**Product**
A corded curling iron with a spring clamp, for people who curl their own hair at home and take the iron with them when they travel. Middle-priced. 100,000 a year.

**In the hand**
- Barrel 32 mm across, with at least 100 mm of it exposed.
- At most 310 mm long without the cord, and 400 g with cord and plug.
- The thumb of the holding hand opens the clamp by at least 30 mm at its free end. Fully open, it takes 5 to 15 N wherever the thumb presses.
- The clamp survives 15 N at either end, even when it is jammed.
- Opening the clamp never changes the temperature setting.
- The iron can be turned over and over without twisting the cord.
- The other hand steadies the barrel's free end: under 60 °C where the fingers hold it.

**Heat**
- 120 to 200 °C, set and read by the user.
- 160 °C within 90 s.
- Switches itself off after an hour.
- When it is put down, the barrel stays at least 4 mm off the table.

**Mains and safety**
- 100 to 240 V, 50/60 Hz, with nothing for the user to switch over.
- Our stock cord set: 1.8 m, 6 mm round, 2 x 0.75 mm², plug with two flat blades 6.3 x 1.5 mm at 12.7 mm centres. There is no earth.
- Double insulated to IEC 60335-2-23, with at least 5 mm of surface between live parts and anything that can be touched. The cord withstands a 30 N pull.
- Dry indoor use.

**Making it**
- We make small appliances from moulded plastic and formed metal, and buy in heaters and electronic parts.
- Assembly is by hand, with simple jigs.
- Our board line fits parts on one side only.

## Design

**Getting heat into the barrel and nowhere else**

The barrel has to reach 200 °C while fingers hold both ends of the iron. So I need a metal tube between two poor conductors, and little metal to warm up. The tube is drawn aluminium 6063, 32 mm across with a 1 mm wall and 111.8 mm long. It weighs 29 g, where steel would weigh 85 g and spread the heat less well. It is sawn from stock, drilled in a jig and coated.

The heater is a bought mica card with a 150 ohm winding. Two solid half-round aluminium blocks could carry its heat to the bore. At 68 mm long they would weigh about 120 g, and warming them by 140 K takes 15 kJ, or nearly four minutes at 67 W. I use two spreaders of 0.6 mm soft aluminium sheet instead, about 18 g together. Soft aluminium doesn't stay sprung, so a 0.25 mm spring-steel expander inside each one presses it on the bore. Spreaders and expanders are stamped and formed on a multi-slide. Each spreader's edges end in curls that lie against the barrel's wall. The thermistor sits in one curl and a 257 °C thermal fuse in another, so both feel the barrel and not the winding.

Tip and barrel mount are moulded in PPS with 40% glass. The tip must not come off, yet I want no screw heads where hair slides. A sprung steel washer, screwed to the tip's boss, digs its prongs into the bore.

**One winding for 100 and 240 V**

From 100 to 240 V the power in a fixed resistance rises 5.76 times. Two windings and a selector would cope, but the brief forbids a selector, and a wrong setting would overheat the iron. A controller therefore measures the mains and passes whole half waves. All of them at 100 V give 100²/150 = 67 W. One in five at 240 V gives 77 W. The same controller steps the temperature, drives a three-digit display and switches off after an hour, which a bimetal thermostat can't do.

A lower resistance would warm up faster. But if the transistor fails closed at 240 V, 150 ohm already takes 384 W until the fuse opens, and 75 ohm would take 768 W. So I drew 150 ohm, which starts too slowly.

**A clamp the thumb can work**

The clamp is one steel pressing, 1 mm thick, hinged on two shouldered screws 19.5 mm ahead of the handle. Its nose is 99 mm ahead of the pivot, and the thumb pad ends 46.5 mm behind it. A swing of 23.7° lifts the nose 38 mm. The worst load is 15 N lifting the nose while the pad is blocked. I estimate that the steel yields at about 19 N. Aluminium at 200 MPa would yield near 11 N, so it is out.

A double torsion spring of 1.1 mm stainless wire lies on the barrel under the lever. Its loop has to travel 8 mm along the lever as the clamp opens. A bare loop would slide, and I estimate that it would stick once friction reached about 0.5, which a worn coat might do. So a 5 mm brass roller turns on the loop. Only its 1.2 mm bore slides, which cuts the effect of friction to 1.2/5 = 0.24.

The pad's rear end lands on the handle behind the buttons. That is the open stop, and it keeps the pad off them. A hollow bump on the pad, 3.2 mm high, stops the thumb 20 mm behind the pivot, since the clamp gets too stiff to press closer in.

A fixed foot would always be in the hand's way, so the rest is a folding stand of 1.6 mm spring wire, sprung into the pivot screws' heads. Unfolded, it swings more than 20° past the vertical until its foot meets the barrel, and the iron's weight holds it there.

**Mains inside a slim grip**

A one-piece tube would mean pushing board, leads and swivel in blind, and its cross ribs couldn't be moulded. I split the handle lengthwise into two shells of flame-retardant polycarbonate, 2.1 mm thick. The board is 87 x 18.6 mm, lies on the seam, and has its switches and display on top. The controller's other parts aren't in the model yet. They must go on the same side, for our board line, and a layout has to show that they fit.

The front screw passes through the mount's spigot and ties both shells and the barrel together. The upper rim is relieved by 0.25 mm at the front, so the screw tightens the ribs on the spigot before the shells meet. Live parts near a seam and a screw need a long way round. The lower shell therefore has a lip 2.5 mm high, and its rear boss rises 4.5 mm as a collar round the upper one.

**A cord that never stops turning**

Any cord fixed to the handle twists up, so current crosses a rotating joint. A 2.2 mm brass pin runs inside an 8 mm brass ring, 2.6 mm apart, both moulded into a glass-filled PBT rotor. One phosphor-bronze leaf presses the pin's end and another rubs the ring. Shell ribs run in the rotor's groove and take the cord's pull. The terminals must not carry it, so a ferrule crimped on the sheath bears on an eye at the end of the rotor's two arms. A soft elbow is moulded over arms, ferrule and cord.

**Order of assembly**

1. Join fuse, thermistor and leads to the card, slide on the spreaders, close their curls, slide in the expanders, and rivet the pack.
2. Push the pack into the barrel, then the mount, then the tip with its washer.
3. Mould the rotor, thread and crimp the cord, mould the elbow, and slide on the end ring. Rivet the leaves to their plate, solder the leads to the leaves and the board, and push the rotor in.
4. Bond panel and window into the upper shell. Turn it on its back, and lay in buttons, board, barrel and cord.
5. Fit the lower shell, drive two screws and snap on the end ring.
6. Fit the spring with its roller, the spring plate, the clamp with its pad, the pivot screws, and last the stand.

**Against the brief**

- Barrel: met, 32 mm across and 112 mm exposed, where at least 100 mm is asked.
- Length: met, 281 mm, or about 303 mm over the cord's elbow, of the 310 mm allowed.
- Mass: about 300 g estimated; to be weighed.
- Clamp opening: met, 38 mm against the 30 mm needed.
- Thumb force: missed at the pad's rear end. The spring gives an estimated 200 N mm when open. That is 5.8 N at the pad's crest, 34.5 mm from the pivot, but only 4.3 N at its rear end. Closer than 13 mm to the pivot it would pass 15 N, but the bump stops the thumb at 20 mm, where it takes 10 N. On the bump's own top, 15.9 mm from the pivot, it takes 12.6 N. A spring of 260 N mm would give 5.6 N at the rear end, but 16.4 N on the bump's top. So the bump must move back 4 mm with that spring, which gives 260 / 19.9 = 13.1 N there; the wire's stress has to be worked out.
- 15 N on the clamp: an estimated margin of 1.25; to be tested.
- Setting undisturbed: the open pad clears the buttons by about 0.4 mm; to be tested on moulded parts.
- Endless turning: met, since the swivel has no stop. Contact wear is to be tested.
- Cool free end: missed near the barrel, where the tip is hotter. At the apex I estimate about 50 °C; to be tested. So fingers belong on the tip's outer end. A rounded rim, no wider than the barrel so that hair still slides off, must stop them where the tip is still under 60 °C; its place has to be measured.
- 120 to 200 °C: to be tested. The spreaders cover 68 mm of the barrel, so evenness needs measuring too. The four PTFE leads are joined to the heater card at an estimated 230 °C, and PTFE bears 250 °C.
- 160 °C in 90 s: missed. Barrel and spreaders alone take 6 kJ, which is 90 s at 67 W with nothing lost. With clamp and losses I estimate 205 s at 100 V. Aiming at 75 s, in case that estimate is low, takes 205 x 67 / 75 = 183 W, so 55 ohm. It also takes a second transistor in series, with both checked at each start, since one alone failing closed would pass 1047 W at 240 V; the leads' heat must be worked out again.
- Off after an hour, and 100 to 240 V: both rest on the controller's circuit and program, still to be designed and tested.
- Off the table: missed when the cord's elbow is caught under the handle, which tips the barrel's front lower. It is 5.3 mm with the handle's end also on the table and the elbow lying to one side. How high a caught elbow holds the handle has to be measured, and the stand's legs must be lengthened until 4 mm remains even then.
- Cord set: met, the stock set is used.
- Insulation: in the barrel, a card whose winding ends 4 mm from its edges and rivets would fall 1 mm short. So the card is ordered with its winding at least 5 mm from both, and its outer terminals are 14.7 - 8.2 - 1.3 = 5.2 mm from its sides. One terminal is nearer the rear edge, but that edge faces the plastic mount, and the barrel is over 7 mm away. In the handle I estimate 5.9 mm of surface at the worst place; to be tested.
- 30 N cord pull: to be tested.
- Assembly by hand with simple jigs: not shown. The die that closes the curls, the funnel that leads the pack into the barrel, and the hours for 100,000 a year have to be worked out.
- Middle price: not costed; parts, tools and those hours must be priced first.

The model that follows doesn't yet have the stronger spring, the bump moved back to suit it, the tip's rim, the 55 ohm winding with its second transistor, the controller's other parts, or the longer stand legs, and can't be released without them all.

design.py (build123d, millimetres) builds the pieces and their assembly, and ends with product, the parts list, where each made piece names the folder of its shop programs. Its other words: bodies: what moves as one, the first standing still; joins: how the copies of a body hold; joints: a tree, each at 0 in the pose drawn; holds_by: the pair that keeps a setting, or hand, or load; lifted: off the floor for this move; stops: copies that meet at the end of a range; followers: pushed along until they touch; springs: their two ends; cables: drawn only; order: each copy with the way it comes from, and how far; show: about six seconds of the product at work; stands: false if it is held, hung or bolted down; set: formed after fitting; along: threaded on before the wire is fixed; flexes: a piece that bends as the hinge; in_place: wound, tied or threaded where it sits; yearly: how many are made in a year; spec: the ratings, loads, sizes and flows of such a product; turn: leaves its place by turning. Part 1 of 2:

FILE: design.py
"""Curling iron. The pieces are drawn along X from the tip to the cord, with x = 0 at the handle's front face and the lever up."""
from functools import cache
from math import asin, atan2, cos, degrees, hypot, radians, sin, sqrt, tan

from build123d import *


DRAFT, SEAM, PLAY = 0.75, 0.1, 0.15
AXIS_Z = 17.05  # height of the axis over the floor

# Barrel and tip
BARREL_R, BARREL_FRONT, BARREL_REAR = 16, -120, -8.2
BARREL_WALL = 1
BORE_R = BARREL_R - BARREL_WALL
PLUG_R, LAND_R = BORE_R - 0.2, BORE_R - 0.03
TIP_END, TIP_DOME = -143, 15
TIP_WALL, TIP_SPIGOT, TIP_BOSS, TIP_PILOT, FIN_T, FIN_R, LUG_R, LUG_H = 2, 3.5, 7, 2.9, 1.1, 7.5, 5.2, 1.2
WASHER_X, WASHER_T, WASHER_HUB, WASHER_HOLE = -112, 0.5, 7, 3.7
PRONG_W, PRONG_ROOT, PRONG_BEND, PRONG_R, PRONG_BITE, PRONG_PRELOAD = 5, 7.5, 28, 2, 0.04, 4

# Heater
HEATER_FRONT, HEATER_REAR, HEATER_W, HEATER_T = WASHER_X + 0.5, -25.4, 29.4, 1.6
EYELET_X, EYELET_HEATER_Y, EYELET_SENSOR_Y, EYELET_H, LINK_EYELET = -32, 8.2, 2.5, 1.8, (-27.8, 5.8)
FUSE_X, FUSE_L, SENSOR_X, SENSOR_L, SLEEVE_D, STACK_EYELETS = -58, 18, -73, 12, 4.6, (-99, -47)
SPREADER_FRONT, SPREADER_L, SPREADER_T = -107, 68, 0.6
PACK_X = SPREADER_FRONT + SPREADER_L / 2
SPREADER_R, SPREADER_FLAT, CURL_AT, CURL = 1, 0.6, 62, 270
CURL_OPEN, WING_OPEN, SLEEVE_NOSE = 0.5, 1.3, 2  # until it is loaded, a curl's bore is so much wider and its wing so many degrees out
EXPANDER_L, EXPANDER_T, EXPANDER_R, EXPANDER_LEAN, EXPANDER_PRELOAD = 60, 0.25, 1.5, 8, 5

# Barrel mount
COLLAR_R, LIP_R, LIP_LAND, LIP_FOOT = 15, 16.6, 1.2, -5
PLUG_FRONT, MOUNT_WALL, MOUNT_BORE, SPIGOT_R, SPIGOT_END = -25, 2, 6.1, 9, 14
PIVOT_BOSS, PIVOT_DEPTH, PLATE_BOSS, LAND_ARC = 6, 7, 4.6, 20
CROSS_HOLE, CROSS_FLOOR, CROSS_WALL = 5.85, 2.2, 1.2

# Clamp
PIVOT_X, OPEN = -19.5, 23.7
CLAMP_T, CLAMP_FLARE, CLAMP_SKIRT = 1, 0.06, -6
NOSE_X, NOSE_R, BLADE_EDGE, BLADE_END = -118.5, 15.3, 7.8, -38
RIDGE = [(-34.6, 17.8), (-32.3, 20.1), (-30, 22.8), (-25.5, 27.1), (-17, 31.4), (-8, 33.3)]
EAR = [(-30.5, 6.8), (-27.2, 3.5), (-23.2, -2.2), (-18.8, -4.3), (-14.9, -2.4), (-14.1, 2.2), (-16, 6.3), (-17.6, 10.5),
       (-18.1, 15.5), (-16.7, 21.6), (-14.6, 25.3), (-10, 28)]
NECK = [(-15.5, 14), (-14.9, 11.3), (-12.5, 8.7), (-9.2, 7.1)]
TANG_Z, TANG_FROM, TANG_END, TANG_W, TANG_TIP = 34, 0, 15.5, 12.6, 10.2
PAD_SCREWS, PAD_HOLE = (6, 11.5), 2.6
PAD_FRONT, PAD_REAR, PAD_W, PAD_EDGE = -24, 27, 14.4, 1.4
PAD_CREST, PAD_SWEEP, PAD_CROWN = (15, 41.3), 69, 60
PAD_SOLE, PAD_RISE = 31.4, 6.5  # height of the lower edge at x = 0, and its slope
PAD_WALL, PAD_BOSS, PAD_RIB = 1.6, 4.6, 1
BUMP_X, BUMP_Z, BUMP_R = -3.6, 36.9, 5  # its rear foot stops the thumb 20 behind the pivot
HEAD_D, HEAD_H, HEAD_EDGE, SHOULDER_D, SHOULDER_L = 6, 2.2, 0.8, 4.2, 2.15
PIVOT_THREAD, PIVOT_L, PIVOT_HOLE, SOCKET_D, SOCKET_DEPTH, EAR_HOLE = 3, 7.2, 3.4, 1.8, 3.1, 4.5
CROSS_L, CROSS_W, CROSS_DEPTH, SOCKET_MOUTH = 4.2, 0.9, 1.2, 2.6

# Spring and its plate
PLATE_X, PLATE_L, PLATE_W, PLATE_T, PLATE_BEND = -13.4, 6, 8.6, 0.6, 0.4
PLATE_HOLE, PLATE_SHIFT, PLATE_FLANGE = 2.6, 0.5, 0.65
SPRING_D, LEG_Y, HOOK_X, HOOK_BEND, HOOK_L = 1.1, 2, -11, 50, 0.6
COIL_X, COIL_R, COIL_PITCH, COIL_TURNS, SPRING_BEND = -18.7, 2.4, 1.15, 4, 2.2
LOOP_RISE, LOOP_TAPER, LOOP_ROOT, LOOP_BAR, SPRING_PRELOAD, SPRING_WIND = 25.5, 10.5, 2.2, 3.2, 17, 23
ROLLER_D, ROLLER_L, ROLLER_BORE, ROLLER_CROWN, ROLLER_EDGE = 5, 3, 1.2, 8, 0.3
LEG_Z = sqrt((BARREL_R + SPRING_D / 2) ** 2 - LEG_Y ** 2)
PLATE_Z = LEG_Z + SPRING_D / 2

# Stand
STAND_D, STAND_Y, STAND_L, STAND_TILT = 1.6, 22, 24.6, 3.5
STAND_BENDS, FOOT_SLOPE = (2.7, 3, 5), 59
FOOT_DEPTH, STAND_SWING, STAND_PRELOAD = 16.4, 115.2, 12

# Handle
HANDLE_END = 132.5
GRIP = [(0, 14), (28, 13.8), (43, 12.25), (90, 12.2), (HANDLE_END, 11.2)]
WALL, SKIN, RIB, LIP_H, LIP_T, RECESS = 2.1, 1.05, 1.2, 2.5, 1.3, 1.1
LIP_BACK, REBATE_H = SKIN + PLAY + LIP_T, LIP_H + 2 * SEAM
SEAT_RIBS, BOARD_RIBS, WIRE_WAY, BOARD_ARCH = (1, 12.5), (18.5, 35, 63, 101), 4.5, 7.7
FRONT_SCREW, REAR_SCREW, BOSS_D, PILOT_D, SCREW_HOLE, WELL_D = 7, 108, 6, 2.5, 3.2, 6
NEST_H, NEST_BORE = 4.5, BOSS_D - 0.3 + 2 * PLAY
FRONT_SEAT, REAR_SEAT, SADDLE_TOP, SEAT_CRUSH, RELIEF, RELIEF_L = -11.2, -2, -7.5, 0.04, 0.25, 60
RING_L, RING_R = 5.5, 10.8
NECK_R, NECK_L, NECK_BORE = 8.8, 3.8, 7.6
RING_SEAT, RING_SEAT_W, SNAP, SNAP_L, SNAP_W = 9.2, 9, 0.45, 1.2, 5
BUTTON_X, BUTTON_R, BUTTON_GAP, BUTTON_CORNER, BUTTON_EDGE = 26.2, 4.3, 0.9, 0.6, 0.4
DISH_Z, DISH_R, DISH_CROWN = 14.35, 12, 24  # the buttons' top: hollow along the handle, crowned across it
PANEL_W, SWELL, SWELL_CROWN, SWELL_BLEND = 13.2, [(18, 13.7), (25.5, 14.45), (32.8, 13.25)], 9.4, 4
DIVIDER = [(21.4, 13.7, 1), (22.7, 14.65, 1), (24.4, 14.45, 1), (26.2, 14.25, 1), (28, 14.45, 1), (29.7, 14.7, 1), (31.3, 14.35, 1.6), (32.7, 13.3, 1.9)]  # x, top, width
GUIDE_R, GUIDE_Z, FLANGE_W, FLANGE_T, BUTTON_LIFT, BUTTON_PLAY = 5.6, 11, 0.8, 1, 0.25, 0.1
WINDOW_X, WINDOW_L, WINDOW_W, WINDOW_PROUD, WINDOW_BEVEL = 55.5, 9.4, 16.8, 0.4, 0.9
WINDOW_LEDGE = 1

# Board
BOARD_FRONT, BOARD_REAR, BOARD_W, BOARD_T = 16, 103, 18.6, 1.6
PEGS, PEG_HOLE = [(BOARD_RIBS[1], 6.4), (BOARD_RIBS[2], -6.4)], 2
SWITCH_Y, SWITCH_H, SWITCH_TRAVEL = 3.5, 7, 0.25
DISPLAY, DISPLAY_PITCH = (7, 14.4, 6.5), 2.54
SENSOR_PADS, HEATER_PADS, MAINS_PADS = [(18.5, 1.5), (18.5, -1.5)], [(101.4, -0.6), (72.3, -7.3)], [(98.7, 6.9), (96, -6.9)]
VOLTS, HEATER_OHMS, HEATER_DUTY = (100, 240), 150, 0.2  # at 240 V one half wave in five heats

# Swivel and cord
DISC_X, DISC_T, DISC_R, DISC_SEAT, KEY_W, KEY_Y, KEY_Z = 116.5, 1.5, 9.4, 8.6, 1.6, 4.2, 6.5
LEAF_T, LEAF_R, RING_LEAF_R, PIN_RIVET, RING_RIVET, RIVET_HOLE, LEAF_END = 0.25, 0.9, 0.5, 4.6, 6.5, 2.1, 8.2
PIN_LEAF_W, PIN_LEAF_TURN, PIN_LEAF_STEP, PIN_LEAF_ARM, PIN_HOLE = 4.8, -5.8, 0.5, 7.3, 2.8
RING_LEAF_W, RING_LEAF_ARM, RING_LEAF_DIP, RING_LEAF_FLARE = 4, 6.6, 1, 30
PIN_LEAF_PRELOAD, RING_LEAF_PRELOAD = 8, 4
TAG_ROOT, TAG_L, TAG_W, TAG_EYE, TAG_EYE_AT = 2.1, 4.2, 2.2, 1.1, 3
PIN_D, PIN_END, PIN_CUP, PIN_GROOVE = 2.2, 147.7, 3.3, (130, 131, 1.8)
PIN_TIP = DISC_X - LEAF_T - 2 * LEAF_R - PIN_LEAF_STEP
SLIP_R, SLIP_WALL, SLIP_FROM, SLIP_TO, SLIP_MITRE, SLIP_EYE = 4, 0.3, 121.5, 144.2, 60, 142.3
ROTOR_R, ROTOR_FROM, ROTOR_TO, GROOVE_R, GROOVE_X, GROOVE_W, BARRIER_R = 6.5, 127.5, 140.7, 5.2, 134.5, 2.2, 2
ELBOW_X, ELBOW_R, ELBOW_D = HANDLE_END + RING_L + 0.3, 14, (18, 17.8, 16.8, 14.8, 12.4)
ELBOW_DROOP = 15
ELBOW_BEND, TAIL_L, TAIL_RIBS, TAIL_D = 80, 24, 6, 8.4
CORD_D, CORE_D, COPPER_D, WIRE_HOLE, CORD_IN, CORD_OUT = 6, 2.2, 1.15, 1.2, 5.5, 8
FERRULE_D, FERRULE_L = 7, 3.5
ANCHOR_SKIN, ANCHOR_H, ANCHOR_WAY, ANCHOR_BOW, EYE_L, EYE_BORE, EYE_FLARE = 1.1, 8, 7.8, 4.9, 2, 6.2, 12

UPRIGHT = (Align.CENTER, Align.CENTER, Align.MIN)


def turned(*outline, arc=360):
    """An outline of (x, radius) turned about the axis."""
    return Solid.revolve(Face(Wire.make_polygon(outline)), arc, Axis.X)


def post(x, y, start, end, d, draft=DRAFT):
    """A round along Z, d across at its end and wider toward its start."""
    way = Plane((x, y, start), z_dir=(0, 0, end - start))
    return Solid.make_cone(d / 2 + abs(end - start) * tan(radians(draft)), d / 2, abs(end - start), way)


def slab(x, t, root, tip, w=40, draft=DRAFT):
    """A rib across the axis, t thick at its tip."""
    wide = t / 2 + abs(root - tip) * tan(radians(draft))
    outline = [(x - wide, -w / 2, root), (x + wide, -w / 2, root), (x + t / 2, -w / 2, tip), (x - t / 2, -w / 2, tip)]
    return Solid.extrude(Face(Wire.make_polygon(outline)), (0, w, 0))


def rod(r, start, end):
    return Solid.make_cylinder(r, end - start, Plane.YZ.offset(start))


def both_ways(half, *middle):
    """The moves of a symmetric wire, from those of its first half."""
    back = [(m[0], -m[1]) if m[0] == "TURN" else (*m[:3], *(-p for p in m[3:])) for m in reversed(half)]
    return [*half, *middle, *back]


def path(start, heading, toward, moves):
    """The centre line of FEED length, TURN angle and BEND angle, radius, pitch."""
    p, h, n, edges = Vector(start), Vector(heading).normalized(), Vector(toward).normalized(), []
    for word, size, *rest in moves:
        if word == "FEED":
            edges.append(Edge.make_line(p, p := p + h * size))
        elif word == "TURN":
            n = n.rotate(Axis((0, 0, 0), h), size)
        else:
            axis, steps = Axis((0, 0, 0), h.cross(n)), max(2, round(size / 30) * len(rest[1:]))
            turns = [size * k / steps for k in range(steps + 1)]
            points = [p + (n - n.rotate(axis, a)) * rest[0] + axis.direction * sum(rest[1:]) * a / 360 for a in turns]
            edges.append(Edge.make_spline(points, [h, h.rotate(axis, size)], scale=False) if rest[1:] else Edge.make_three_point_arc(*points))
            p, h, n = points[-1], h.rotate(axis, size), n.rotate(axis, size)
    return Wire(edges)


def wire(d, start, heading, toward, moves):
    with BuildPart() as part:
        with BuildSketch(Plane(start, z_dir=heading)):
            Circle(d / 2)
        sweep(path=path(start, heading, toward, moves))
    return part.part


def strip(t, w, start, heading, toward, moves):
    with BuildPart() as part:
        with BuildSketch(Plane(start, x_dir=toward, z_dir=heading)):
            Rectangle(t, w)
        sweep(path=path(start, heading, toward, moves))
    return part.part


def cross_outline(length, width):
    a, b = length / 2, width / 2
    return [(x * c - y * s, x * s + y * c) for c, s in ((1, 0), (0, 1), (-1, 0), (0, -1)) for x, y in ((b, -b), (a, -b), (a, b))]


# ---- Barrel and heater

def make_barrel():
    with BuildPart() as barrel:
        with BuildSketch(Plane.YZ.offset(BARREL_FRONT)):
            Circle(BARREL_R)
            Circle(BORE_R, mode=Mode.SUBTRACT)
        extrude(amount=BARREL_REAR - BARREL_FRONT)
        with Locations(Plane.XZ * Pos(PIVOT_X, 0)):
            Hole(PIVOT_HOLE / 2, 2 * BARREL_R)
        with Locations((PLATE_X, 0, 0)):
            Cylinder(PLATE_HOLE / 2, BARREL_R, align=UPRIGHT, mode=Mode.SUBTRACT)
    return barrel.part


def dome(under, rim):
    """The tip's outer face, or one that lies under it, open at x = rim."""
    r, centre = TIP_DOME - under, TIP_END + TIP_DOME
    with BuildPart() as part:
        with BuildSketch():
            with BuildLine():
                arc = CenterArc((centre, 0), r, 180, -88 if under else -78)
                TangentArc(arc @ 1, (rim, BARREL_R - under * 1.35), tangent=arc % 1)
                Polyline((rim, BARREL_R - under * 1.35), (rim, 0), arc @ 0)
            make_face()
        revolve(axis=Axis.X)
    return part.part


def make_cool_tip():
    """Its boss carries the wedge washer; the lugs of four fins key the washer, so that twisting the tip can't undo the screw."""
    rim, seat, crown = BARREL_FRONT + TIP_SPIGOT, WASHER_T - WASHER_X, -TIP_END - TIP_WALL
    with BuildPart() as boss:
        for turn in (45, -45):
            add(slab(0, FIN_T, crown, seat - LUG_H, 2 * FIN_R + 1, 0.5).rotate(Axis.Z, turn))
        add(post(0, 0, crown, seat - LUG_H - 1, 2 * FIN_R), mode=Mode.INTERSECT)
        add(post(0, 0, seat - LUG_H - 1, seat, 2 * LUG_R), mode=Mode.SUBTRACT)
        add(post(0, 0, crown + 0.5, seat, TIP_BOSS, 0.5))
        add(post(0, 0, seat, crown - 0.2, TIP_PILOT - 0.5, 0.5), mode=Mode.SUBTRACT)
    with BuildPart() as tip:
        add(dome(0, BARREL_FRONT))
        add(turned((BARREL_FRONT, 0), (BARREL_FRONT, PLUG_R), (rim - 0.6, PLUG_R - 0.03), (rim, PLUG_R - 0.5), (rim, 0)))
        add(dome(TIP_WALL, rim), mode=Mode.SUBTRACT)
        add(boss.part.rotate(Axis.Y, -90) & (dome(TIP_WALL / 2, rim) + rod(FIN_R + 1.5, rim - 1, 0)))
    return tip.part


PRONG_REACH = sqrt((BORE_R + PRONG_BITE) ** 2 - (PRONG_W / 2) ** 2) - PRONG_ROOT
PRONG_L = (PRONG_REACH - (PRONG_R + WASHER_T) * sin(radians(PRONG_BEND))) / cos(radians(PRONG_BEND))
PRONG = [("FEED", PRONG_ROOT), ("BEND", PRONG_BEND, PRONG_R + WASHER_T / 2), ("FEED", PRONG_L)]


def make_wedge_washer():
    with BuildPart() as washer:
        Cylinder(WASHER_HUB, WASHER_T, align=UPRIGHT)
        with PolarLocations(0, 4):
            add(strip(WASHER_T, PRONG_W, (0, 0, WASHER_T / 2), (1, 0, 0), (0, 0, 1), PRONG))
        with PolarLocations(WASHER_HUB, 4, 45):
            Box(2 * (WASHER_HUB - LUG_R + PLAY), FIN_T + 2 * SEAM, 2, mode=Mode.SUBTRACT)
        Hole(WASHER_HOLE / 2, 5)
    return washer.part


def make_heating_element():
    eyelets = [(EYELET_X, s * y) for y in (EYELET_HEATER_Y, EYELET_SENSOR_Y) for s in (1, -1)] + [LINK_EYELET]
    with BuildPart() as heater:
        with Locations(((HEATER_FRONT + HEATER_REAR) / 2, 0)):
            Box(HEATER_REAR - HEATER_FRONT, HEATER_W, HEATER_T)
        with Locations((HEATER_FRONT, 0)):
            Hole(5, 5)  # clears the tip screw
        with Locations(*[(x, 0) for x in STACK_EYELETS]):
            Hole(RIVET_HOLE / 2, 5)
        with Locations(*eyelets):
            Cylinder(1.3, 2 * EYELET_H)
            Hole(0.4, 5)
    return heater.part


def lead(d, *points):
    """A leg or core, bent at each point."""
    with BuildPart() as leg:
        with BuildLine():
            line = FilletPolyline(*points, radius=0.8 * d)
        with BuildSketch(Plane(points[0], z_dir=line % 0)):
            Circle(d / 2)
        sweep()
    return leg.part


SPREADER_FLOOR, CURL_R = HEATER_T / 2 + SPREADER_T, SLEEVE_D / 2 + SPREADER_T
CURL_Y, CURL_Z = (BORE_R - CURL_R) * cos(radians(CURL_AT)), (BORE_R - CURL_R) * sin(radians(CURL_AT))


def sleeved(x, length, side, *eyelets):
    """A body that lies in a spreader's curl, above or below the card; its tapered nose leads in, and both legs are sleeved down to their eyelets."""
    z, r, front, rear = side * CURL_Z, SLEEVE_D / 2, x - length / 2, x + length / 2
    with BuildPart() as part:
        add(Pos(0, CURL_Y, z) * turned((front - SLEEVE_NOSE, 0), (front - SLEEVE_NOSE, r / 2), (front, r), (rear, r), (rear, 0)))
        for y, eyelet in zip((CURL_Y + 1.1, CURL_Y - 1.1), eyelets):
            add(lead(1.8, (x, y, z), (SPREADER_FRONT + SPREADER_L + 2, y, z), (*eyelet, side * (EYELET_H + 2.5)), (*eyelet, side * (EYELET_H + 0.2))))
            add(Solid.make_cylinder(0.4, 2 * EYELET_H + 1, Plane((*eyelet, -side * EYELET_H), z_dir=(0, 0, side))))
    return part.part


def make_thermal_fuse():
    return sleeved(FUSE_X, FUSE_L, 1, (EYELET_X, EYELET_HEATER_Y), LINK_EYELET)


def make_thermistor():
    return sleeved(SENSOR_X, SENSOR_L, -1, (EYELET_X, EYELET_SENSOR_Y), (EYELET_X, -EYELET_SENSOR_Y))


CORNER_R = SPREADER_R + SPREADER_T
CORNER_RISE = asin((HEATER_T / 2 + CORNER_R) / hypot(BORE_R - CORNER_R, SPREADER_FLAT))
CORNER_Y = (HEATER_T / 2 + CORNER_R) / tan(CORNER_RISE)
WING_FROM = degrees(CORNER_RISE + atan2(SPREADER_FLAT, BORE_R - CORNER_R))


def spreader_side(curl_open=0, wing_open=0):
    curl = CURL_R - SPREADER_T / 2
    wide = curl + curl_open / 2
    return [("FEED", CORNER_Y), ("BEND", 90 + WING_FROM - wing_open, CORNER_R - SPREADER_T / 2), ("FEED", SPREADER_FLAT),
            ("BEND", CURL_AT - WING_FROM, BORE_R - SPREADER_T / 2), ("BEND", CURL * curl / wide, wide), ("FEED", SPREADER_FLAT + 0.1)]


def riveted_section(t, length, side):
    """A section of the heater pack, with the holes of its two eyelets."""
    with BuildPart() as section:
        add(strip(t, length, (0, 0, t / 2), (0, 1, 0), (0, 0, 1), side))
        mirror(about=Plane.XZ)
        with Locations(*[(x - PACK_X, 0) for x in STACK_EYELETS]):
            Hole(RIVET_HOLE / 2, 1)
    return section.part


def make_heat_spreader():
    """Each wing ends in a curl at the barrel's heat. The curls are formed open, and closed to this size once the fuse or the thermistor lies in one."""
    return riveted_section(SPREADER_T, SPREADER_L, spreader_side())


LEAN, HEEL_R = radians(EXPANDER_LEAN), EXPANDER_R + EXPANDER_T
EXPANDER_LEG = (CURL_Z - SPREADER_FLOOR - HEEL_R - (CURL_R + HEEL_R) * sin(LEAN)) / cos(LEAN)
EXPANDER_SIDE = [("FEED", CURL_Y - (CURL_R + HEEL_R) * cos(LEAN) + EXPANDER_LEG * sin(LEAN)),
                 ("BEND", 90 + EXPANDER_LEAN, HEEL_R - EXPANDER_T / 2), ("FEED", EXPANDER_LEG + 1.5)]


def make_expander():
    """A steel spring that pushes both curls apart, and so the wings onto the bore and the floor onto the heater."""
    return riveted_section(EXPANDER_T, EXPANDER_L, EXPANDER_SIDE)

def mount_room():
    """The ring-shaped room between the mount's outer wall and its tube, less the screw bosses."""
    floor = PLUG_FRONT + MOUNT_WALL
    with BuildPart() as room:
        add(turned((floor, SPIGOT_R + 0.3), (floor, PLUG_R - MOUNT_WALL - 0.2), (0, PLUG_R - MOUNT_WALL + 0.1), (0, SPIGOT_R)))
        for x, w, turns in ((PIVOT_X, PIVOT_BOSS, (90, -90)), (PLATE_X, PLATE_BOSS, (0,))):
            for turn in turns:
                with BuildSketch(Plane.XY.rotated((turn, 0, 0))):
                    Polygon((floor, -w / 2 - 0.1), (x + w / 2, -w / 2), (x + w / 2, w / 2), (floor, w / 2 + 0.1), align=None)
                extrude(amount=BORE_R, mode=Mode.SUBTRACT)
    return room.part


def mount_pins():
    """The holes across the mount: for the handle's boss and screw, the plate screw, and the cores of the two pivot threads."""
    pilots = [Solid.make_cylinder(1.25, 30, Plane((PIVOT_X, s * (BORE_R - PIVOT_DEPTH - 0.8), 0), z_dir=(0, s, 0))) for s in (1, -1)]
    cross = post(FRONT_SCREW, 0, 36, CROSS_FLOOR, CROSS_HOLE, 0.6) + post(FRONT_SCREW, 0, CROSS_FLOOR, -12, SCREW_HOLE - 0.1, 0.5)
    return [cross, post(PLATE_X, 0, 36, 7.4, 1.82, 0.3), *pilots]

def make_barrel_mount(tapped=True):
    with BuildPart() as mount:
        add(turned((PLUG_FRONT, MOUNT_BORE), (PLUG_FRONT, PLUG_R - 0.7), (PLUG_FRONT + 0.8, PLUG_R - 0.15), (BARREL_REAR, PLUG_R),
                   (BARREL_REAR, LIP_R), (BARREL_REAR + LIP_LAND, LIP_R - 0.1), (LIP_FOOT, COLLAR_R + 0.1), (-SEAM, COLLAR_R),
                   (-SEAM, SPIGOT_R), (SPIGOT_END, SPIGOT_R - 0.15), (SPIGOT_END, MOUNT_BORE + 0.6),
                   (FRONT_SCREW, MOUNT_BORE + 0.5), (FRONT_SCREW, MOUNT_BORE - 0.3)))
        with BuildSketch(Plane.XZ * Pos(FRONT_SCREW, 0)):  # a tube across the bore keeps the leads off the front screw and its boss
            neck, cup, knee = SCREW_HOLE / 2 + CROSS_WALL, CROSS_HOLE / 2 + CROSS_WALL, CROSS_FLOOR - CROSS_WALL
            Polygon((0, -7.5), (neck, -7.5), (neck, knee - 1), (cup, knee + 0.5), (cup, 7.5), (0, 7.5), align=None)
        revolve(axis=Axis((FRONT_SCREW, 0, 0), (0, 0, 1)))
        for turn in range(0, 360, 90):  # lands that centre it in the barrel, and bear the screws
            land = turned((PLUG_FRONT + 0.8, PLUG_R - 1), (PLUG_FRONT + 1.6, LAND_R - 0.15), (BARREL_REAR, LAND_R), (BARREL_REAR, PLUG_R - 1), arc=LAND_ARC)
            add(land.rotate(Axis.X, turn - LAND_ARC / 2))
        add([mount_room(), *mount_pins()], mode=Mode.SUBTRACT)
        if tapped:
            with Locations(*[Plane((PIVOT_X, s * BORE_R, 0), z_dir=(0, s, 0)) for s in (1, -1)]):
                Hole(PIVOT_THREAD / 2, PIVOT_DEPTH)  # M3
    return mount.part


# ---- Clamp, spring and stand

def arch(x, z, r, skirt):
    """The clamp's section at x: z high, and flared from the radius r that it has on the barrel."""
    w = r + (z - r) * CLAMP_FLARE
    turns = [radians(a) for a in range(0, 181, 15)]
    crown = Edge.make_spline([(x, -w * cos(a), z * sin(a)) for a in turns], [(0, 0, z), (0, 0, -z)], parameters=turns, scale=False)
    return Wire([crown, *Wire.make_polygon([(x, w, 0), (x, w, skirt), (x, -w, skirt), (x, -w, 0)], close=False).edges()])


@cache
def hood(under=0):
    """All that lies below the clamp's outer face, or below one under it."""
    top, r, skirt, end = BARREL_R + CLAMP_T, BARREL_R + CLAMP_T - under, CLAMP_SKIRT - under, TANG_END + 2 + under
    rise = Edge.make_spline([(BLADE_END, top), *RIDGE, (TANG_FROM, TANG_Z)], [(1, 0), (1, 0)], scale=False)
    ridge = Wire([rise, Edge.make_line((TANG_FROM, TANG_Z), (end, TANG_Z))])
    places = [ridge @ (k / 36) + (ridge % (k / 36)).rotate(Axis.Z, -90) * under for k in range(37)]
    blade = [Vector(BLADE_END - back, r) for back in (84 + under, 70, 56, 42, 30, 21, 15, 10.5, 7, 4.2, 2)]
    return Solid.make_loft([arch(p.X, p.Y, r, skirt) for p in blade + places])


def make_clamp():
    half, far = TANG_W / 2, 25
    with BuildPart() as clamp:
        add(hood())
        add(hood(CLAMP_T), mode=Mode.SUBTRACT)
        with BuildSketch(Plane.XZ):  # blade's edge, ear, and the edge that rises to the lever
            with BuildLine():
                Spline((BLADE_END + 2, BLADE_EDGE), *EAR, tangents=[(1, 0), (1, 0.3)], tangent_scalars=(1, 1))
                Polyline(EAR[-1], (far, EAR[-1][1]), (far, 40), (BARREL_FRONT, 40), (BARREL_FRONT, BLADE_EDGE), (BLADE_END + 2, BLADE_EDGE))
            make_face()
        extrude(amount=far, both=True, mode=Mode.INTERSECT)
        with BuildSketch():  # nose, neck and tang
            with BuildLine():
                nose = CenterArc((NOSE_X + NOSE_R, 0), NOSE_R, 180, -90)
                Polyline(nose @ 1, (NOSE_X + NOSE_R, far), (-12, far), (-12, 15), NECK[0])
                Spline(*NECK, (TANG_FROM, half), tangents=[(0, -1), (1, -0.04)], tangent_scalars=(1, 1))
                FilletPolyline((TANG_FROM, half), (TANG_END, TANG_TIP / 2), (TANG_END, 0), radius=3)
                mirror(about=Plane.XZ)
            make_face()
        extrude(amount=40, both=True, mode=Mode.INTERSECT)
        with Locations(Plane.XZ * Pos(PIVOT_X, 0)):
            Hole(EAR_HOLE / 2, far)
        with Locations(*[(x, 0, TANG_Z) for x in PAD_SCREWS]):
            Hole(PAD_HOLE / 2, 3)
    return clamp.part


def pad_plan(under):
    half, corner = PAD_W / 2 - under, PAD_REAR - 2.2 - under
    with BuildSketch() as plan:
        with BuildLine():
            nose = (PAD_FRONT + 1.2 + under, half - 2.7)
            ThreePointArc((nose[0], -nose[1]), (PAD_FRONT + under, 0), nose)
            for s in (1, -1):
                TangentArc((0, s * half), (nose[0], s * nose[1]), tangent=(-1, 0))
                Line((0, s * half), (corner, s * half))
            ThreePointArc((corner, half), (PAD_REAR - under, 0), (corner, -half))
        make_face()
        fillet([v for v in plan.vertices() if abs(v.X) > 1 and abs(v.Y) > 1], 2.6 - under)
    return plan.sketch


def pad_form(under=0):
    """The thumb pad's outer form, or the room under it, down to below its lower edge."""
    x, crest = PAD_CREST
    with BuildPart() as crown:
        with BuildSketch(Plane.YZ.offset(x)):
            with Locations((0, crest - PAD_CROWN)):
                Circle(PAD_CROWN - under)
            with Locations((0, crest - 10)):
                Rectangle(20, 40, mode=Mode.INTERSECT)
        revolve(axis=Axis((x, 0, crest - PAD_SWEEP), (0, 1, 0)))
    with BuildPart() as form:
        for z, lean in ((24, 0), (44, 0.35)):
            with BuildSketch(Plane.XY.offset(z)):
                add(pad_plan(under + lean))
        loft(ruled=True)
        add(crown.part.rotate(Axis((x, 0, crest - PAD_SWEEP), (0, 1, 0)), 180), mode=Mode.INTERSECT)
        if not under:
            fillet(form.faces().sort_by(Axis.Z)[-1].edges(), PAD_EDGE)
    return form.part


PAD_PARTING = Plane((0, 0, PAD_SOLE), z_dir=(-sin(radians(PAD_RISE)), 0, cos(radians(PAD_RISE))))


def pad_room():
    with BuildPart() as room:
        add(pad_form(PAD_WALL))
        add(Pos(PAD_REAR / 2, 0) * Rot(0, 0, 90) * slab(0, PAD_RIB, PAD_CREST[1], TANG_Z - 0.2, PAD_REAR), mode=Mode.SUBTRACT)
        for x in PAD_SCREWS:
            add(post(x, 0, PAD_CREST[1], TANG_Z - 2, PAD_BOSS), mode=Mode.SUBTRACT)
            add(post(x, 0, 26, TANG_Z + 5.8, 1.82, 0.3))
        add(post(BUMP_X, 0, 26, BUMP_Z + 2.7, BUMP_R))  # hollows the bump, so that it doesn't sink
    return room.part


def make_thumb_pad():
    with BuildPart() as pad:
        add(pad_form())
        with Locations((BUMP_X, 0, BUMP_Z)):
            Sphere(BUMP_R)
        split(bisect_by=PAD_PARTING)
        add(pad_room(), mode=Mode.SUBTRACT)
        add(hood(), mode=Mode.SUBTRACT)
    return pad.part


HEAD_TOP = SHOULDER_L + HEAD_H


def make_pivot_screw():
    with BuildPart() as screw:
        Cylinder(PIVOT_THREAD / 2, PIVOT_L, align=(Align.CENTER, Align.CENTER, Align.MAX))  # M3
        chamfer(screw.edges().sort_by(Axis.Z)[0], 0.3)
        Cylinder(SHOULDER_D / 2, SHOULDER_L, align=UPRIGHT)
        with Locations((0, 0, SHOULDER_L)):
            Cylinder(HEAD_D / 2, HEAD_H, align=UPRIGHT)
        fillet(screw.edges().sort_by(Axis.Z)[-1], HEAD_EDGE)
        with BuildSketch(Plane.XY.offset(HEAD_TOP)):
            Polygon(*cross_outline(CROSS_L, CROSS_W), align=None)
        extrude(amount=-CROSS_DEPTH, mode=Mode.SUBTRACT)
        with Locations((0, 0, HEAD_TOP)):
            Hole(SOCKET_D / 2, SOCKET_DEPTH)  # takes the stand's end; the mouth is flared for its bend
        add(Solid.make_cone(SOCKET_D / 2, SOCKET_MOUTH / 2, CROSS_DEPTH, Plane.XY.offset(HEAD_TOP - CROSS_DEPTH)), mode=Mode.SUBTRACT)
    return screw.part


def spring_moves():
    lean, hook, coil = asin(LEG_Y / (BARREL_R + SPRING_D / 2)), radians(HOOK_BEND), 360 * COIL_TURNS + 180 - LOOP_RISE
    back, inward = Vector(1, 0, 0), Vector(0, -cos(lean), sin(lean))
    heading, toward = -back * cos(hook) - inward * sin(hook), inward * cos(hook) - back * sin(hook)
    start = Vector(HOOK_X, LEG_Y, LEG_Z) + (inward - toward) * SPRING_BEND - heading * HOOK_L
    arm = (LEG_Y + COIL_PITCH * coil / 360 - SPRING_BEND - LOOP_BAR / 2) / sin(radians(LOOP_TAPER))
    half = [("FEED", HOOK_L), ("BEND", HOOK_BEND, SPRING_BEND), ("TURN", 90 - degrees(lean)), ("FEED", HOOK_X - COIL_X),
            ("BEND", coil, COIL_R, COIL_PITCH), ("TURN", -90), ("FEED", LOOP_ROOT), ("BEND", LOOP_TAPER, SPRING_BEND), ("FEED", arm),
            ("BEND", 90 - LOOP_TAPER, SPRING_BEND)]
    return start, heading, toward, both_ways(half, ("FEED", LOOP_BAR))


def make_clamp_spring():
    """Its legs lie under the plate; the straight bar of its loop is the roller's axle."""
    return wire(SPRING_D, *spring_moves())


def make_roller(drilled=True):
    """It turns on the spring's wire and rolls along the lever's hollow. Its crown is a little rounder than the hollow, so that no edge bears."""
    with BuildPart() as roller:
        with BuildSketch(Plane.XZ):
            with Locations((ROLLER_D / 2 - ROLLER_CROWN, 0)):
                Circle(ROLLER_CROWN)
            Rectangle(ROLLER_D, ROLLER_L, align=(Align.MIN, Align.CENTER), mode=Mode.INTERSECT)
        revolve()
        fillet(roller.edges().filter_by(Plane.XY), ROLLER_EDGE)
        if drilled:
            Hole(ROLLER_BORE / 2)
    return roller.part


PLATE_SIDE = [("FEED", PLATE_W / 2 - PLATE_T - PLATE_BEND), ("BEND", 90, PLATE_BEND + PLATE_T / 2), ("FEED", PLATE_FLANGE)]


def make_spring_plate():
    with BuildPart() as plate:
        add(strip(PLATE_T, PLATE_L, (PLATE_SHIFT, 0, PLATE_T / 2), (0, 1, 0), (0, 0, -1), PLATE_SIDE))
        mirror(about=Plane.XZ)
        Hole(PLATE_HOLE / 2, 2)
    return plate.part


def stand_moves():
    eye, knee, toe = STAND_BENDS
    seat, slope = BARREL_R + HEAD_TOP - SOCKET_DEPTH, radians(FOOT_SLOPE)
    half = [("FEED", STAND_Y - seat - eye), ("BEND", 90, eye), ("TURN", -FOOT_SLOPE), ("FEED", STAND_L - eye - knee), ("BEND", 90, knee),
            ("TURN", 90), ("FEED", FOOT_DEPTH / sin(slope) - knee - toe * tan(slope / 2)), ("BEND", FOOT_SLOPE, toe)]
    bar = STAND_Y - FOOT_DEPTH / tan(slope) - toe * tan(slope / 2)
    return (0, -seat, 0), (0, -1, 0), (1, 0, 0), both_ways(half, ("FEED", 2 * bar))


def make_stand():
    return wire(STAND_D, *stand_moves())


# ---- Handle

@cache
def grip_face(under):
    a, b, c, d, e = [Vector(x, r - under) for x, r in GRIP]
    with BuildSketch() as face:
        with BuildLine():
            Polyline(e, (e.X, 0), (0, 0), a, b)
            Spline(b, c, tangents=[(b - a).normalized(), (d - c).normalized()], tangent_scalars=(1, 1))
            Line(c, d)
            TangentArc(d, e, tangent=d - c)
        make_face()
    return face.face()


def grip(under=0):
    """The handle's outer form, or one that lies under it."""
    return Solid.revolve(grip_face(under), 360, Axis((0, 0, 0), (1, 0, 0))).rotate(Axis.X, -5)


def rim_strip(outer, inner, high):
    """A band along both rims, between two depths under the outer face: drafted inside, and following that face outside."""
    with BuildPart() as band:
        with BuildSketch(Plane.XY.rotated((-DRAFT, 0, 0))):
            add(grip_face(0))
            add(grip_face(inner), mode=Mode.SUBTRACT)
            with Locations((HANDLE_END, 0)):
                Rectangle(2 * WALL + 4 * (outer - SKIN) + 1, 40, mode=Mode.SUBTRACT)
            with Locations((0, 0)):
                Rectangle(4 + 4 * (outer - SKIN), 40, mode=Mode.SUBTRACT)
        extrude(amount=2 * high, both=True)
        split(bisect_by=Plane.XY.offset(high), keep=Keep.BOTTOM)
        mirror(about=Plane.XZ)
        add(grip(outer), mode=Mode.INTERSECT)
    return band.part


def spigot_seat(x):
    return SPIGOT_R - SEAT_CRUSH - x / 100


def spigot_bed():
    return turned((0, 0), *[(x, spigot_seat(x)) for x in (0, SPIGOT_END)], (SPIGOT_END, 0))


def shell_ribs(side):
    """Cross ribs as (x, thickness, radius of the seat, height of the edge); the front screw draws the first two tight on the spigot."""
    slot = (DISC_T + RIB) / 2 + 0.1
    board = [(x, RIB, BOARD_ARCH, BOARD_T + PLAY) if side > 0 else (x, RIB, WIRE_WAY, 0) for x in BOARD_RIBS]
    return [*[(x, RIB + 0.3, spigot_seat(x), 0) for x in SEAT_RIBS], *board,
            *[(DISC_X + DISC_T / 2 + s * slot, RIB - 0.2, DISC_SEAT, REBATE_H if side > 0 else 0) for s in (1, -1)]]


def half_shell(side):
    """What both shells share: the skin, the neck for the end ring, the ribs, and the rib that runs in the rotor's groove."""
    end, tail = HANDLE_END, HANDLE_END + NECK_L
    with BuildPart() as shell:
        add(grip())
        add(grip(WALL), mode=Mode.SUBTRACT)
        add(turned((end - WALL, NECK_BORE), (end - WALL - 0.2, GRIP[-1][1] - 1), (end, GRIP[-1][1] - 1), (end, NECK_R), (tail, NECK_R), (tail, NECK_BORE)))
        for start, r, w in ((end, RING_SEAT, RING_SEAT_W), (end + SNAP_L + SEAM, RING_SEAT + SNAP, SNAP_W)):  # seat and barb: the ring goes oval over them
            add(turned((start, NECK_R - 0.5), (start, r), (tail - 1.6, r), (tail, NECK_R), (tail, NECK_R - 0.5)) & slab(end + 2, 6, -12, 12, w))
        split(bisect_by=Plane.XY, keep=Keep.TOP if side > 0 else Keep.BOTTOM)
        for x, t, seat, edge in shell_ribs(side):
            add((slab(x, t, 15 * side, edge) & grip(WALL - 0.5)) - rod(seat, x - 2, x + 2))
        add((slab(GROOVE_X, GROOVE_W - 0.35, 10 * side, 0) & rod(NECK_BORE + 0.5, end, tail)) - rod(GROOVE_R + PLAY, end, tail))
    return shell.part


def panel_prism(play):
    with BuildPart() as prism:
        with BuildSketch(Plane.XY.offset(5)):
            SlotCenterToCenter(2 * BUTTON_X, PANEL_W + 2 * play)
        extrude(amount=12)
    return prism.part


def window_prism(play):
    with BuildPart() as prism:
        with BuildSketch(Plane.XY.offset(5)):
            with Locations((WINDOW_X, 0)):
                Rectangle(WINDOW_L + 2 * play, WINDOW_W + 2 * play)
        extrude(amount=12)
    return prism.part


UPPER_RIM = Plane((0, 0, RELIEF), x_dir=(RELIEF_L, 0, -RELIEF), z_dir=(RELIEF, 0, RELIEF_L))


def make_upper_shell():
    """Its rim is relieved at the front, so that the screw clamps the spigot and not the other shell. It locates all that lies in the handle."""
    with BuildPart() as shell:
        add(half_shell(1))
        split(bisect_by=UPPER_RIM)
        add(rim_strip(SKIN, LIP_BACK + 2 * SEAM, REBATE_H), mode=Mode.SUBTRACT)
        spine = Pos(sum(SEAT_RIBS) / 2, 0) * Rot(0, 0, 90) * slab(0, RIB + 0.3, 15, SPIGOT_R - 1, SEAT_RIBS[1] - SEAT_RIBS[0])
        add((spine & grip(WALL - 0.5)) - spigot_bed())
        for x, foot in ((FRONT_SCREW, CROSS_FLOOR + 0.3), (REAR_SCREW, 0)):
            add(post(x, 0, 14, foot, BOSS_D - 0.3, 0.6) & grip(WALL - 0.5))
            add(post(x, 0, foot, 14, PILOT_D - 0.2, 0.5) & grip(WALL + 0.1), mode=Mode.SUBTRACT)
        for x, y in PEGS:
            add(post(x, y, 12, SEAM, PEG_HOLE - 2 * SEAM) & grip(WALL - 0.5))
        with Locations((DISC_X + DISC_T / 2, KEY_Y, KEY_Z)):  # key of the contact plate
            Box(DISC_T + 1, KEY_W - 2 * PLAY, 2.8, align=UPRIGHT)
        add(panel_prism(SEAM) - grip(RECESS), mode=Mode.SUBTRACT)
        add(post(BUTTON_X, 0, 16, 8, 2 * (GUIDE_R + SEAM)), mode=Mode.SUBTRACT)
        add(window_prism(SEAM) - grip(RECESS), mode=Mode.SUBTRACT)
        add(window_prism(-WINDOW_LEDGE), mode=Mode.SUBTRACT)
    return shell.part


def make_lower_shell():
    """Its rear boss rises as a collar round the upper one, and its lip stands higher than the board."""
    with BuildPart() as shell:
        add(rim_strip(SKIN + PLAY, LIP_BACK, LIP_H))
        with Locations((DISC_X + DISC_T / 2, 0)):  # room for the contact plate
            Box(DISC_T + 2 * PLAY, 2 * (DISC_R + PLAY), 2 * REBATE_H, mode=Mode.SUBTRACT)
        add(half_shell(-1))
        for x, seat, top in ((FRONT_SCREW, FRONT_SEAT, SADDLE_TOP), (REAR_SCREW, REAR_SEAT, NEST_H)):
            add((post(x, 0, -15, top, WELL_D + 2.6) & grip(WALL - 0.8)) - spigot_bed())
            add(post(x, 0, -15, seat, WELL_D), mode=Mode.SUBTRACT)
            add(post(x, 0, -15, top + 1, SCREW_HOLE), mode=Mode.SUBTRACT)
        add(post(REAR_SCREW, 0, NEST_H + 1, 0, NEST_BORE), mode=Mode.SUBTRACT)
    return shell.part


def button_half(grow, inner):
    """One button's outline, on the +y side of y = inner."""
    with BuildSketch() as half:
        Circle(BUTTON_R + grow)
        split(bisect_by=Plane.XZ.offset(-inner), keep=Keep.BOTTOM)
        fillet(half.vertices(), BUTTON_CORNER + min(grow, BUTTON_PLAY))
    return half.sketch


def crowned(points, crown):
    """What lies under an arc through three (x, z), with the radius crown across the handle."""
    low = points[1][1] - crown
    with BuildPart() as part:
        with BuildSketch(Plane.XZ):
            with BuildLine():
                ThreePointArc(*points)
                Polyline(points[2], (points[2][0], low), (points[0][0], low), points[0])
            make_face()
        revolve(axis=Axis((0, 0, low), (1, 0, 0)))
    return part.part.rotate(Axis((0, 0, low), (1, 0, 0)), 180)


def make_panel():
    """A swell blends up to the buttons. The divider dips with their tops, and runs on behind them as a small rib. Underneath, a collar guides them."""
    with BuildPart() as panel:
        add([grip(), crowned(SWELL, SWELL_CROWN)])
        fillet(panel.faces().sort_by(Axis.Z)[-1].edges(), SWELL_BLEND)
        add(panel_prism(0), mode=Mode.INTERSECT)
        add(post(BUTTON_X, 0, 16, DISH_Z - 1, 2 * (BUTTON_R - BUTTON_CORNER)), mode=Mode.SUBTRACT)
        for x, top, w in DIVIDER:
            with BuildSketch(Plane.YZ.offset(x) * Pos(0, top - 1) * Rot(0, 0, -90)):
                Ellipse(1, w / 2)
        loft()
        add(grip(RECESS - 0.03), mode=Mode.SUBTRACT)
        add(post(BUTTON_X, 0, 16, GUIDE_Z, 2 * GUIDE_R - SEAM) & grip(RECESS / 2))
        with BuildSketch(Plane.XY.offset(GUIDE_Z)):
            with Locations(Pos(BUTTON_X, 0), Pos(BUTTON_X, 0) * Rot(0, 0, 180)):
                add(button_half(BUTTON_PLAY, BUTTON_GAP / 2 - BUTTON_PLAY))
        extrude(amount=5, mode=Mode.SUBTRACT)
    return panel.part


FLANGE_Z = GUIDE_Z - BUTTON_LIFT

def make_button():
    """It rests on its switch, with play between its flange and the panel's collar."""
    with BuildPart() as button:
        for z, lean in ((FLANGE_Z, 0), (DISH_Z + 1, 0.05)):
            with BuildSketch(Plane.XY.offset(z)):
                add(button_half(-lean, BUTTON_GAP / 2 + lean))
        loft(ruled=True)
        add(crowned([(x, DISH_Z + DISH_R - sqrt(DISH_R ** 2 - x ** 2)) for x in (-GUIDE_R, 0, GUIDE_R)], DISH_CROWN), mode=Mode.INTERSECT)
        fillet(button.faces().sort_by(Axis.Z)[-1].edges(), BUTTON_EDGE)
        with BuildSketch(Plane.XY.offset(FLANGE_Z)):
            add(button_half(FLANGE_W, 2 * PLAY))
        extrude(amount=-FLANGE_T)
        add(post(0, SWITCH_Y - 0.7, FLANGE_Z - FLANGE_T, BOARD_T + SWITCH_H, 2.6))
    return button.part


def make_window():
    with BuildPart() as window:
        add(grip(-WINDOW_PROUD) & window_prism(0))
        top = window.faces().sort_by(Axis.Z)[-1]
        chamfer(top.edges(), WINDOW_BEVEL, WINDOW_PROUD - 0.05, reference=top)
        add(grip(RECESS - 0.03), mode=Mode.SUBTRACT)
    return window.part

def make_end_ring():
    front, tail, bore = HANDLE_END + 0.05, HANDLE_END + RING_L, RING_SEAT + SNAP + SEAM / 2
    with BuildPart() as ring:
        add(turned((front, bore - SNAP + 0.3), (front, GRIP[-1][1]), (tail, RING_R), (tail, bore + 0.05), (front + SNAP_L, bore),
                   (front + SNAP_L, bore - SNAP), (front + 0.6, bore - SNAP)))
        fillet(ring.edges().filter_by(GeomType.CIRCLE).group_by(Axis.X)[-1].sort_by(SortBy.RADIUS)[-1], 0.5)
    return ring.part


# ---- Board and its parts

def make_control_board():
    with BuildPart() as board:
        with BuildSketch():
            with Locations(((BOARD_FRONT + BOARD_REAR) / 2, 0)):
                Rectangle(BOARD_REAR - BOARD_FRONT, BOARD_W)
            with Locations(*PEGS):
                Circle(PEG_HOLE / 2, mode=Mode.SUBTRACT)
        extrude(amount=BOARD_T)
    return board.part


def make_switch_body():
    with BuildPart() as body:
        Box(6, 6, 3.5, align=UPRIGHT)
        with Locations((0, 0, 3.5)):
            Hole(1.85, 1.3)
        with GridLocations(7.5, 4.5, 2, 2):
            Box(1.5, 0.7, 0.3, align=UPRIGHT)
    return body.part


def make_switch_plunger():
    with BuildPart() as plunger:
        with Locations((0, 0, 2.7)):
            Cylinder(1.75, SWITCH_H - 2.7, align=UPRIGHT)
    return plunger.part


def make_display():
    with BuildPart() as display:
        Box(*DISPLAY, align=UPRIGHT)
        with GridLocations(DISPLAY[0] + 1, DISPLAY_PITCH, 2, 5):
            Box(1, 0.6, 0.3, align=UPRIGHT)
    return display.part


# ---- Swivel and cord

def make_contact_plate():
    with BuildPart() as plate:
        with BuildSketch():
            Circle(DISC_R)
            Circle(PIN_D / 2 + SEAM, mode=Mode.SUBTRACT)
            with Locations((PIN_RIVET, 0), (0, RING_RIVET)):
                Circle(RIVET_HOLE / 2, mode=Mode.SUBTRACT)
            with Locations((KEY_Y, KEY_Z - PLAY)):
                Rectangle(KEY_W, 4, align=(Align.CENTER, Align.MIN), mode=Mode.SUBTRACT)
            with Locations((-TAG_ROOT - LEAF_MID + 0.4, RING_RIVET)):  # the ring contact's tag passes here, and keeps it from turning
                Rectangle(1.3, TAG_W + 2 * SEAM, mode=Mode.SUBTRACT)
        extrude(amount=DISC_T)
    return plate.part


LEAF_MID, RING_MID, DIP = LEAF_R + LEAF_T / 2, RING_LEAF_R + LEAF_T / 2, radians(RING_LEAF_DIP)
PIN_LEAF = [("FEED", PIN_RIVET - PIN_LEAF_TURN), ("BEND", 90, LEAF_MID), ("FEED", PIN_LEAF_STEP), ("BEND", 90, LEAF_MID), ("FEED", PIN_LEAF_ARM)]
RING_LEAF_FOOT = LEAF_END - SLIP_R - (RING_MID + LEAF_T / 2 + LEAF_MID * (1 - cos(DIP))) - RING_LEAF_ARM * sin(DIP)
RING_LEAF = [("FEED", RING_LEAF_FOOT), ("BEND", 90 - RING_LEAF_DIP, RING_MID), ("FEED", RING_LEAF_ARM), ("BEND", RING_LEAF_FLARE, LEAF_MID), ("FEED", 1.2)]
TAG = [("FEED", TAG_ROOT), ("BEND", 90, LEAF_MID), ("FEED", TAG_L)]  # the lead is soldered in its eye, so that no current crosses a rivet
TAG_OUT, TAG_UP = TAG_ROOT + LEAF_MID, LEAF_MID + TAG_EYE_AT


def solder_tag(w, rivet, heading, toward):
    start = Vector(0, rivet, LEAF_T / 2)
    with BuildPart() as tag:
        add(strip(LEAF_T, w, start, heading, toward, TAG))
        with Locations(Plane(start + Vector(heading) * TAG_OUT + Vector(toward) * TAG_UP, z_dir=heading)):
            Hole(TAG_EYE / 2, 1)
    return tag.part


def make_pin_contact():
    with BuildPart() as leaf:
        add(strip(LEAF_T, PIN_LEAF_W, (0, PIN_RIVET, LEAF_T / 2), (0, -1, 0), (0, 0, 1), PIN_LEAF))
        add(solder_tag(PIN_LEAF_W, PIN_RIVET, (0, 1, 0), (0, 0, 1)))
        with Locations((0, PIN_RIVET, 0)):
            Hole(RIVET_HOLE / 2, 1)
        Hole(PIN_HOLE / 2, 1)
    return leaf.part


def make_ring_contact():
    with BuildPart() as leaf:
        add(strip(LEAF_T, RING_LEAF_W, (0, LEAF_END, LEAF_T / 2), (0, -1, 0), (0, 0, 1), RING_LEAF))
        add(solder_tag(TAG_W, RING_RIVET, (-1, 0, 0), (0, 0, -1)))
        with Locations((0, RING_RIVET, 0)):
            Hole(RIVET_HOLE / 2, 1)
    return leaf.part


def make_rivet(grip_l=DISC_T + LEAF_T):
    with BuildPart() as rivet:
        with BuildSketch(Plane.XZ):
            Polygon((0.7, 0.3), (0.7, -grip_l - 0.3), (1.4, -grip_l - 0.3), (1.4, -grip_l), (1, -grip_l), (1, 0), (1.6, 0), (1.6, 0.3), align=None)
        revolve()
    return rivet.part


PIN_OUTLINE = [(PIN_TIP, 0), (PIN_TIP, 0.5), (PIN_TIP + 0.6, PIN_D / 2), (PIN_END, PIN_D / 2), (PIN_END, COPPER_D / 2), (PIN_END - PIN_CUP, COPPER_D / 2), (PIN_END - PIN_CUP, 0)]


def make_swivel_pin():
    """A groove keys it in the rotor; its hollow end is crimped on the live core."""
    start, end, d = PIN_GROOVE
    with BuildPart() as pin:
        add(turned(*PIN_OUTLINE))
        add(turned((start, d / 2), (start, PIN_D), (end, PIN_D), (end, d / 2)), mode=Mode.SUBTRACT)
    return pin.part


SLIP_CUT = SLIP_TO - SLIP_R * tan(radians(SLIP_MITRE))


def make_swivel_ring(drilled=True):
    """Its rear end is mitred to a tongue, which stands out of the rotor and has an eye for the neutral core."""
    with BuildPart() as ring:
        with BuildSketch(Plane.YZ.offset(SLIP_FROM)):
            Circle(SLIP_R)
            Circle(SLIP_R - SLIP_WALL, mode=Mode.SUBTRACT)
        extrude(amount=SLIP_TO + 1 - SLIP_FROM)
        split(bisect_by=Plane((SLIP_CUT, 0, 0), z_dir=(cos(radians(SLIP_MITRE)), 0, sin(radians(SLIP_MITRE)))), keep=Keep.BOTTOM)
        if drilled:
            with Locations((SLIP_EYE, 0, -SLIP_R)):
                Hole(WIRE_HOLE / 2, 1)
    return ring.part


def elbow_plane(angle):
    """Across the cord, so far round the elbow's bend."""
    a = radians(angle)
    return Plane((ELBOW_X + ELBOW_R * sin(a), ELBOW_R * (cos(a) - 1), 0), x_dir=(0, 0, 1), z_dir=(cos(a), -sin(a), 0))


CORD_END = elbow_plane(ELBOW_BEND).offset(TAIL_L + CORD_OUT)


SHEATH = elbow_plane(ELBOW_BEND).offset(-CORD_IN)
FERRULE_AT = SHEATH.offset(1).location
EYE = Plane(FERRULE_AT).offset(FERRULE_L)


def make_cord_end():
    """Both cores keep their insulation up to the terminals, and lie slack in a curve."""
    below = -SLIP_R - 1.3
    with BuildPart() as cord:
        add(Solid.make_cylinder(CORD_D / 2, CORD_IN + TAIL_L + CORD_OUT, SHEATH))
        for start, z in (((PIN_END, 0, 0), 1.2), ((SLIP_TO, 0, below), -1.2)):
            with BuildLine():
                Spline(start, SHEATH.origin + (0, 0, z), tangents=[(1, 0, 0), SHEATH.z_dir])
            with BuildSketch(Plane(start, z_dir=(1, 0, 0))):
                Circle(CORE_D / 2)
            sweep()
        add(rod(COPPER_D / 2, PIN_END - PIN_CUP, PIN_END))
        add(lead(COPPER_D, (SLIP_TO, 0, below), (SLIP_EYE, 0, below), (SLIP_EYE, 0, 1 - SLIP_R)))
    return cord.part


def make_cord_ferrule():
    """Crimped on the sheath, it bears on the rotor's eye and gives it the cord's pull."""
    with BuildPart() as ferrule:
        Cylinder(FERRULE_D / 2, FERRULE_L, align=UPRIGHT)
        Hole(CORD_D / 2)
    return ferrule.part


def elbow_bend(under=0):
    """The elbow's outer form up to its tail, or one that lies under it."""
    with BuildPart() as bend:
        for k, d in enumerate(ELBOW_D):
            with BuildSketch(elbow_plane(ELBOW_BEND * k / (len(ELBOW_D) - 1))):
                Circle(d / 2 - under)
        loft()
    return bend.part


def tongue_way():
    """Room under the outer arm, through which the mould reaches the ring's tongue."""
    with BuildPart() as way:
        with BuildSketch(Plane.YZ.offset(ROTOR_TO)):
            Rectangle(2 * SLIP_R + 0.6, GROOVE_R, align=(Align.CENTER, Align.MAX))
        extrude(amount=3 * ELBOW_R, taper=-DRAFT)
    return way.part
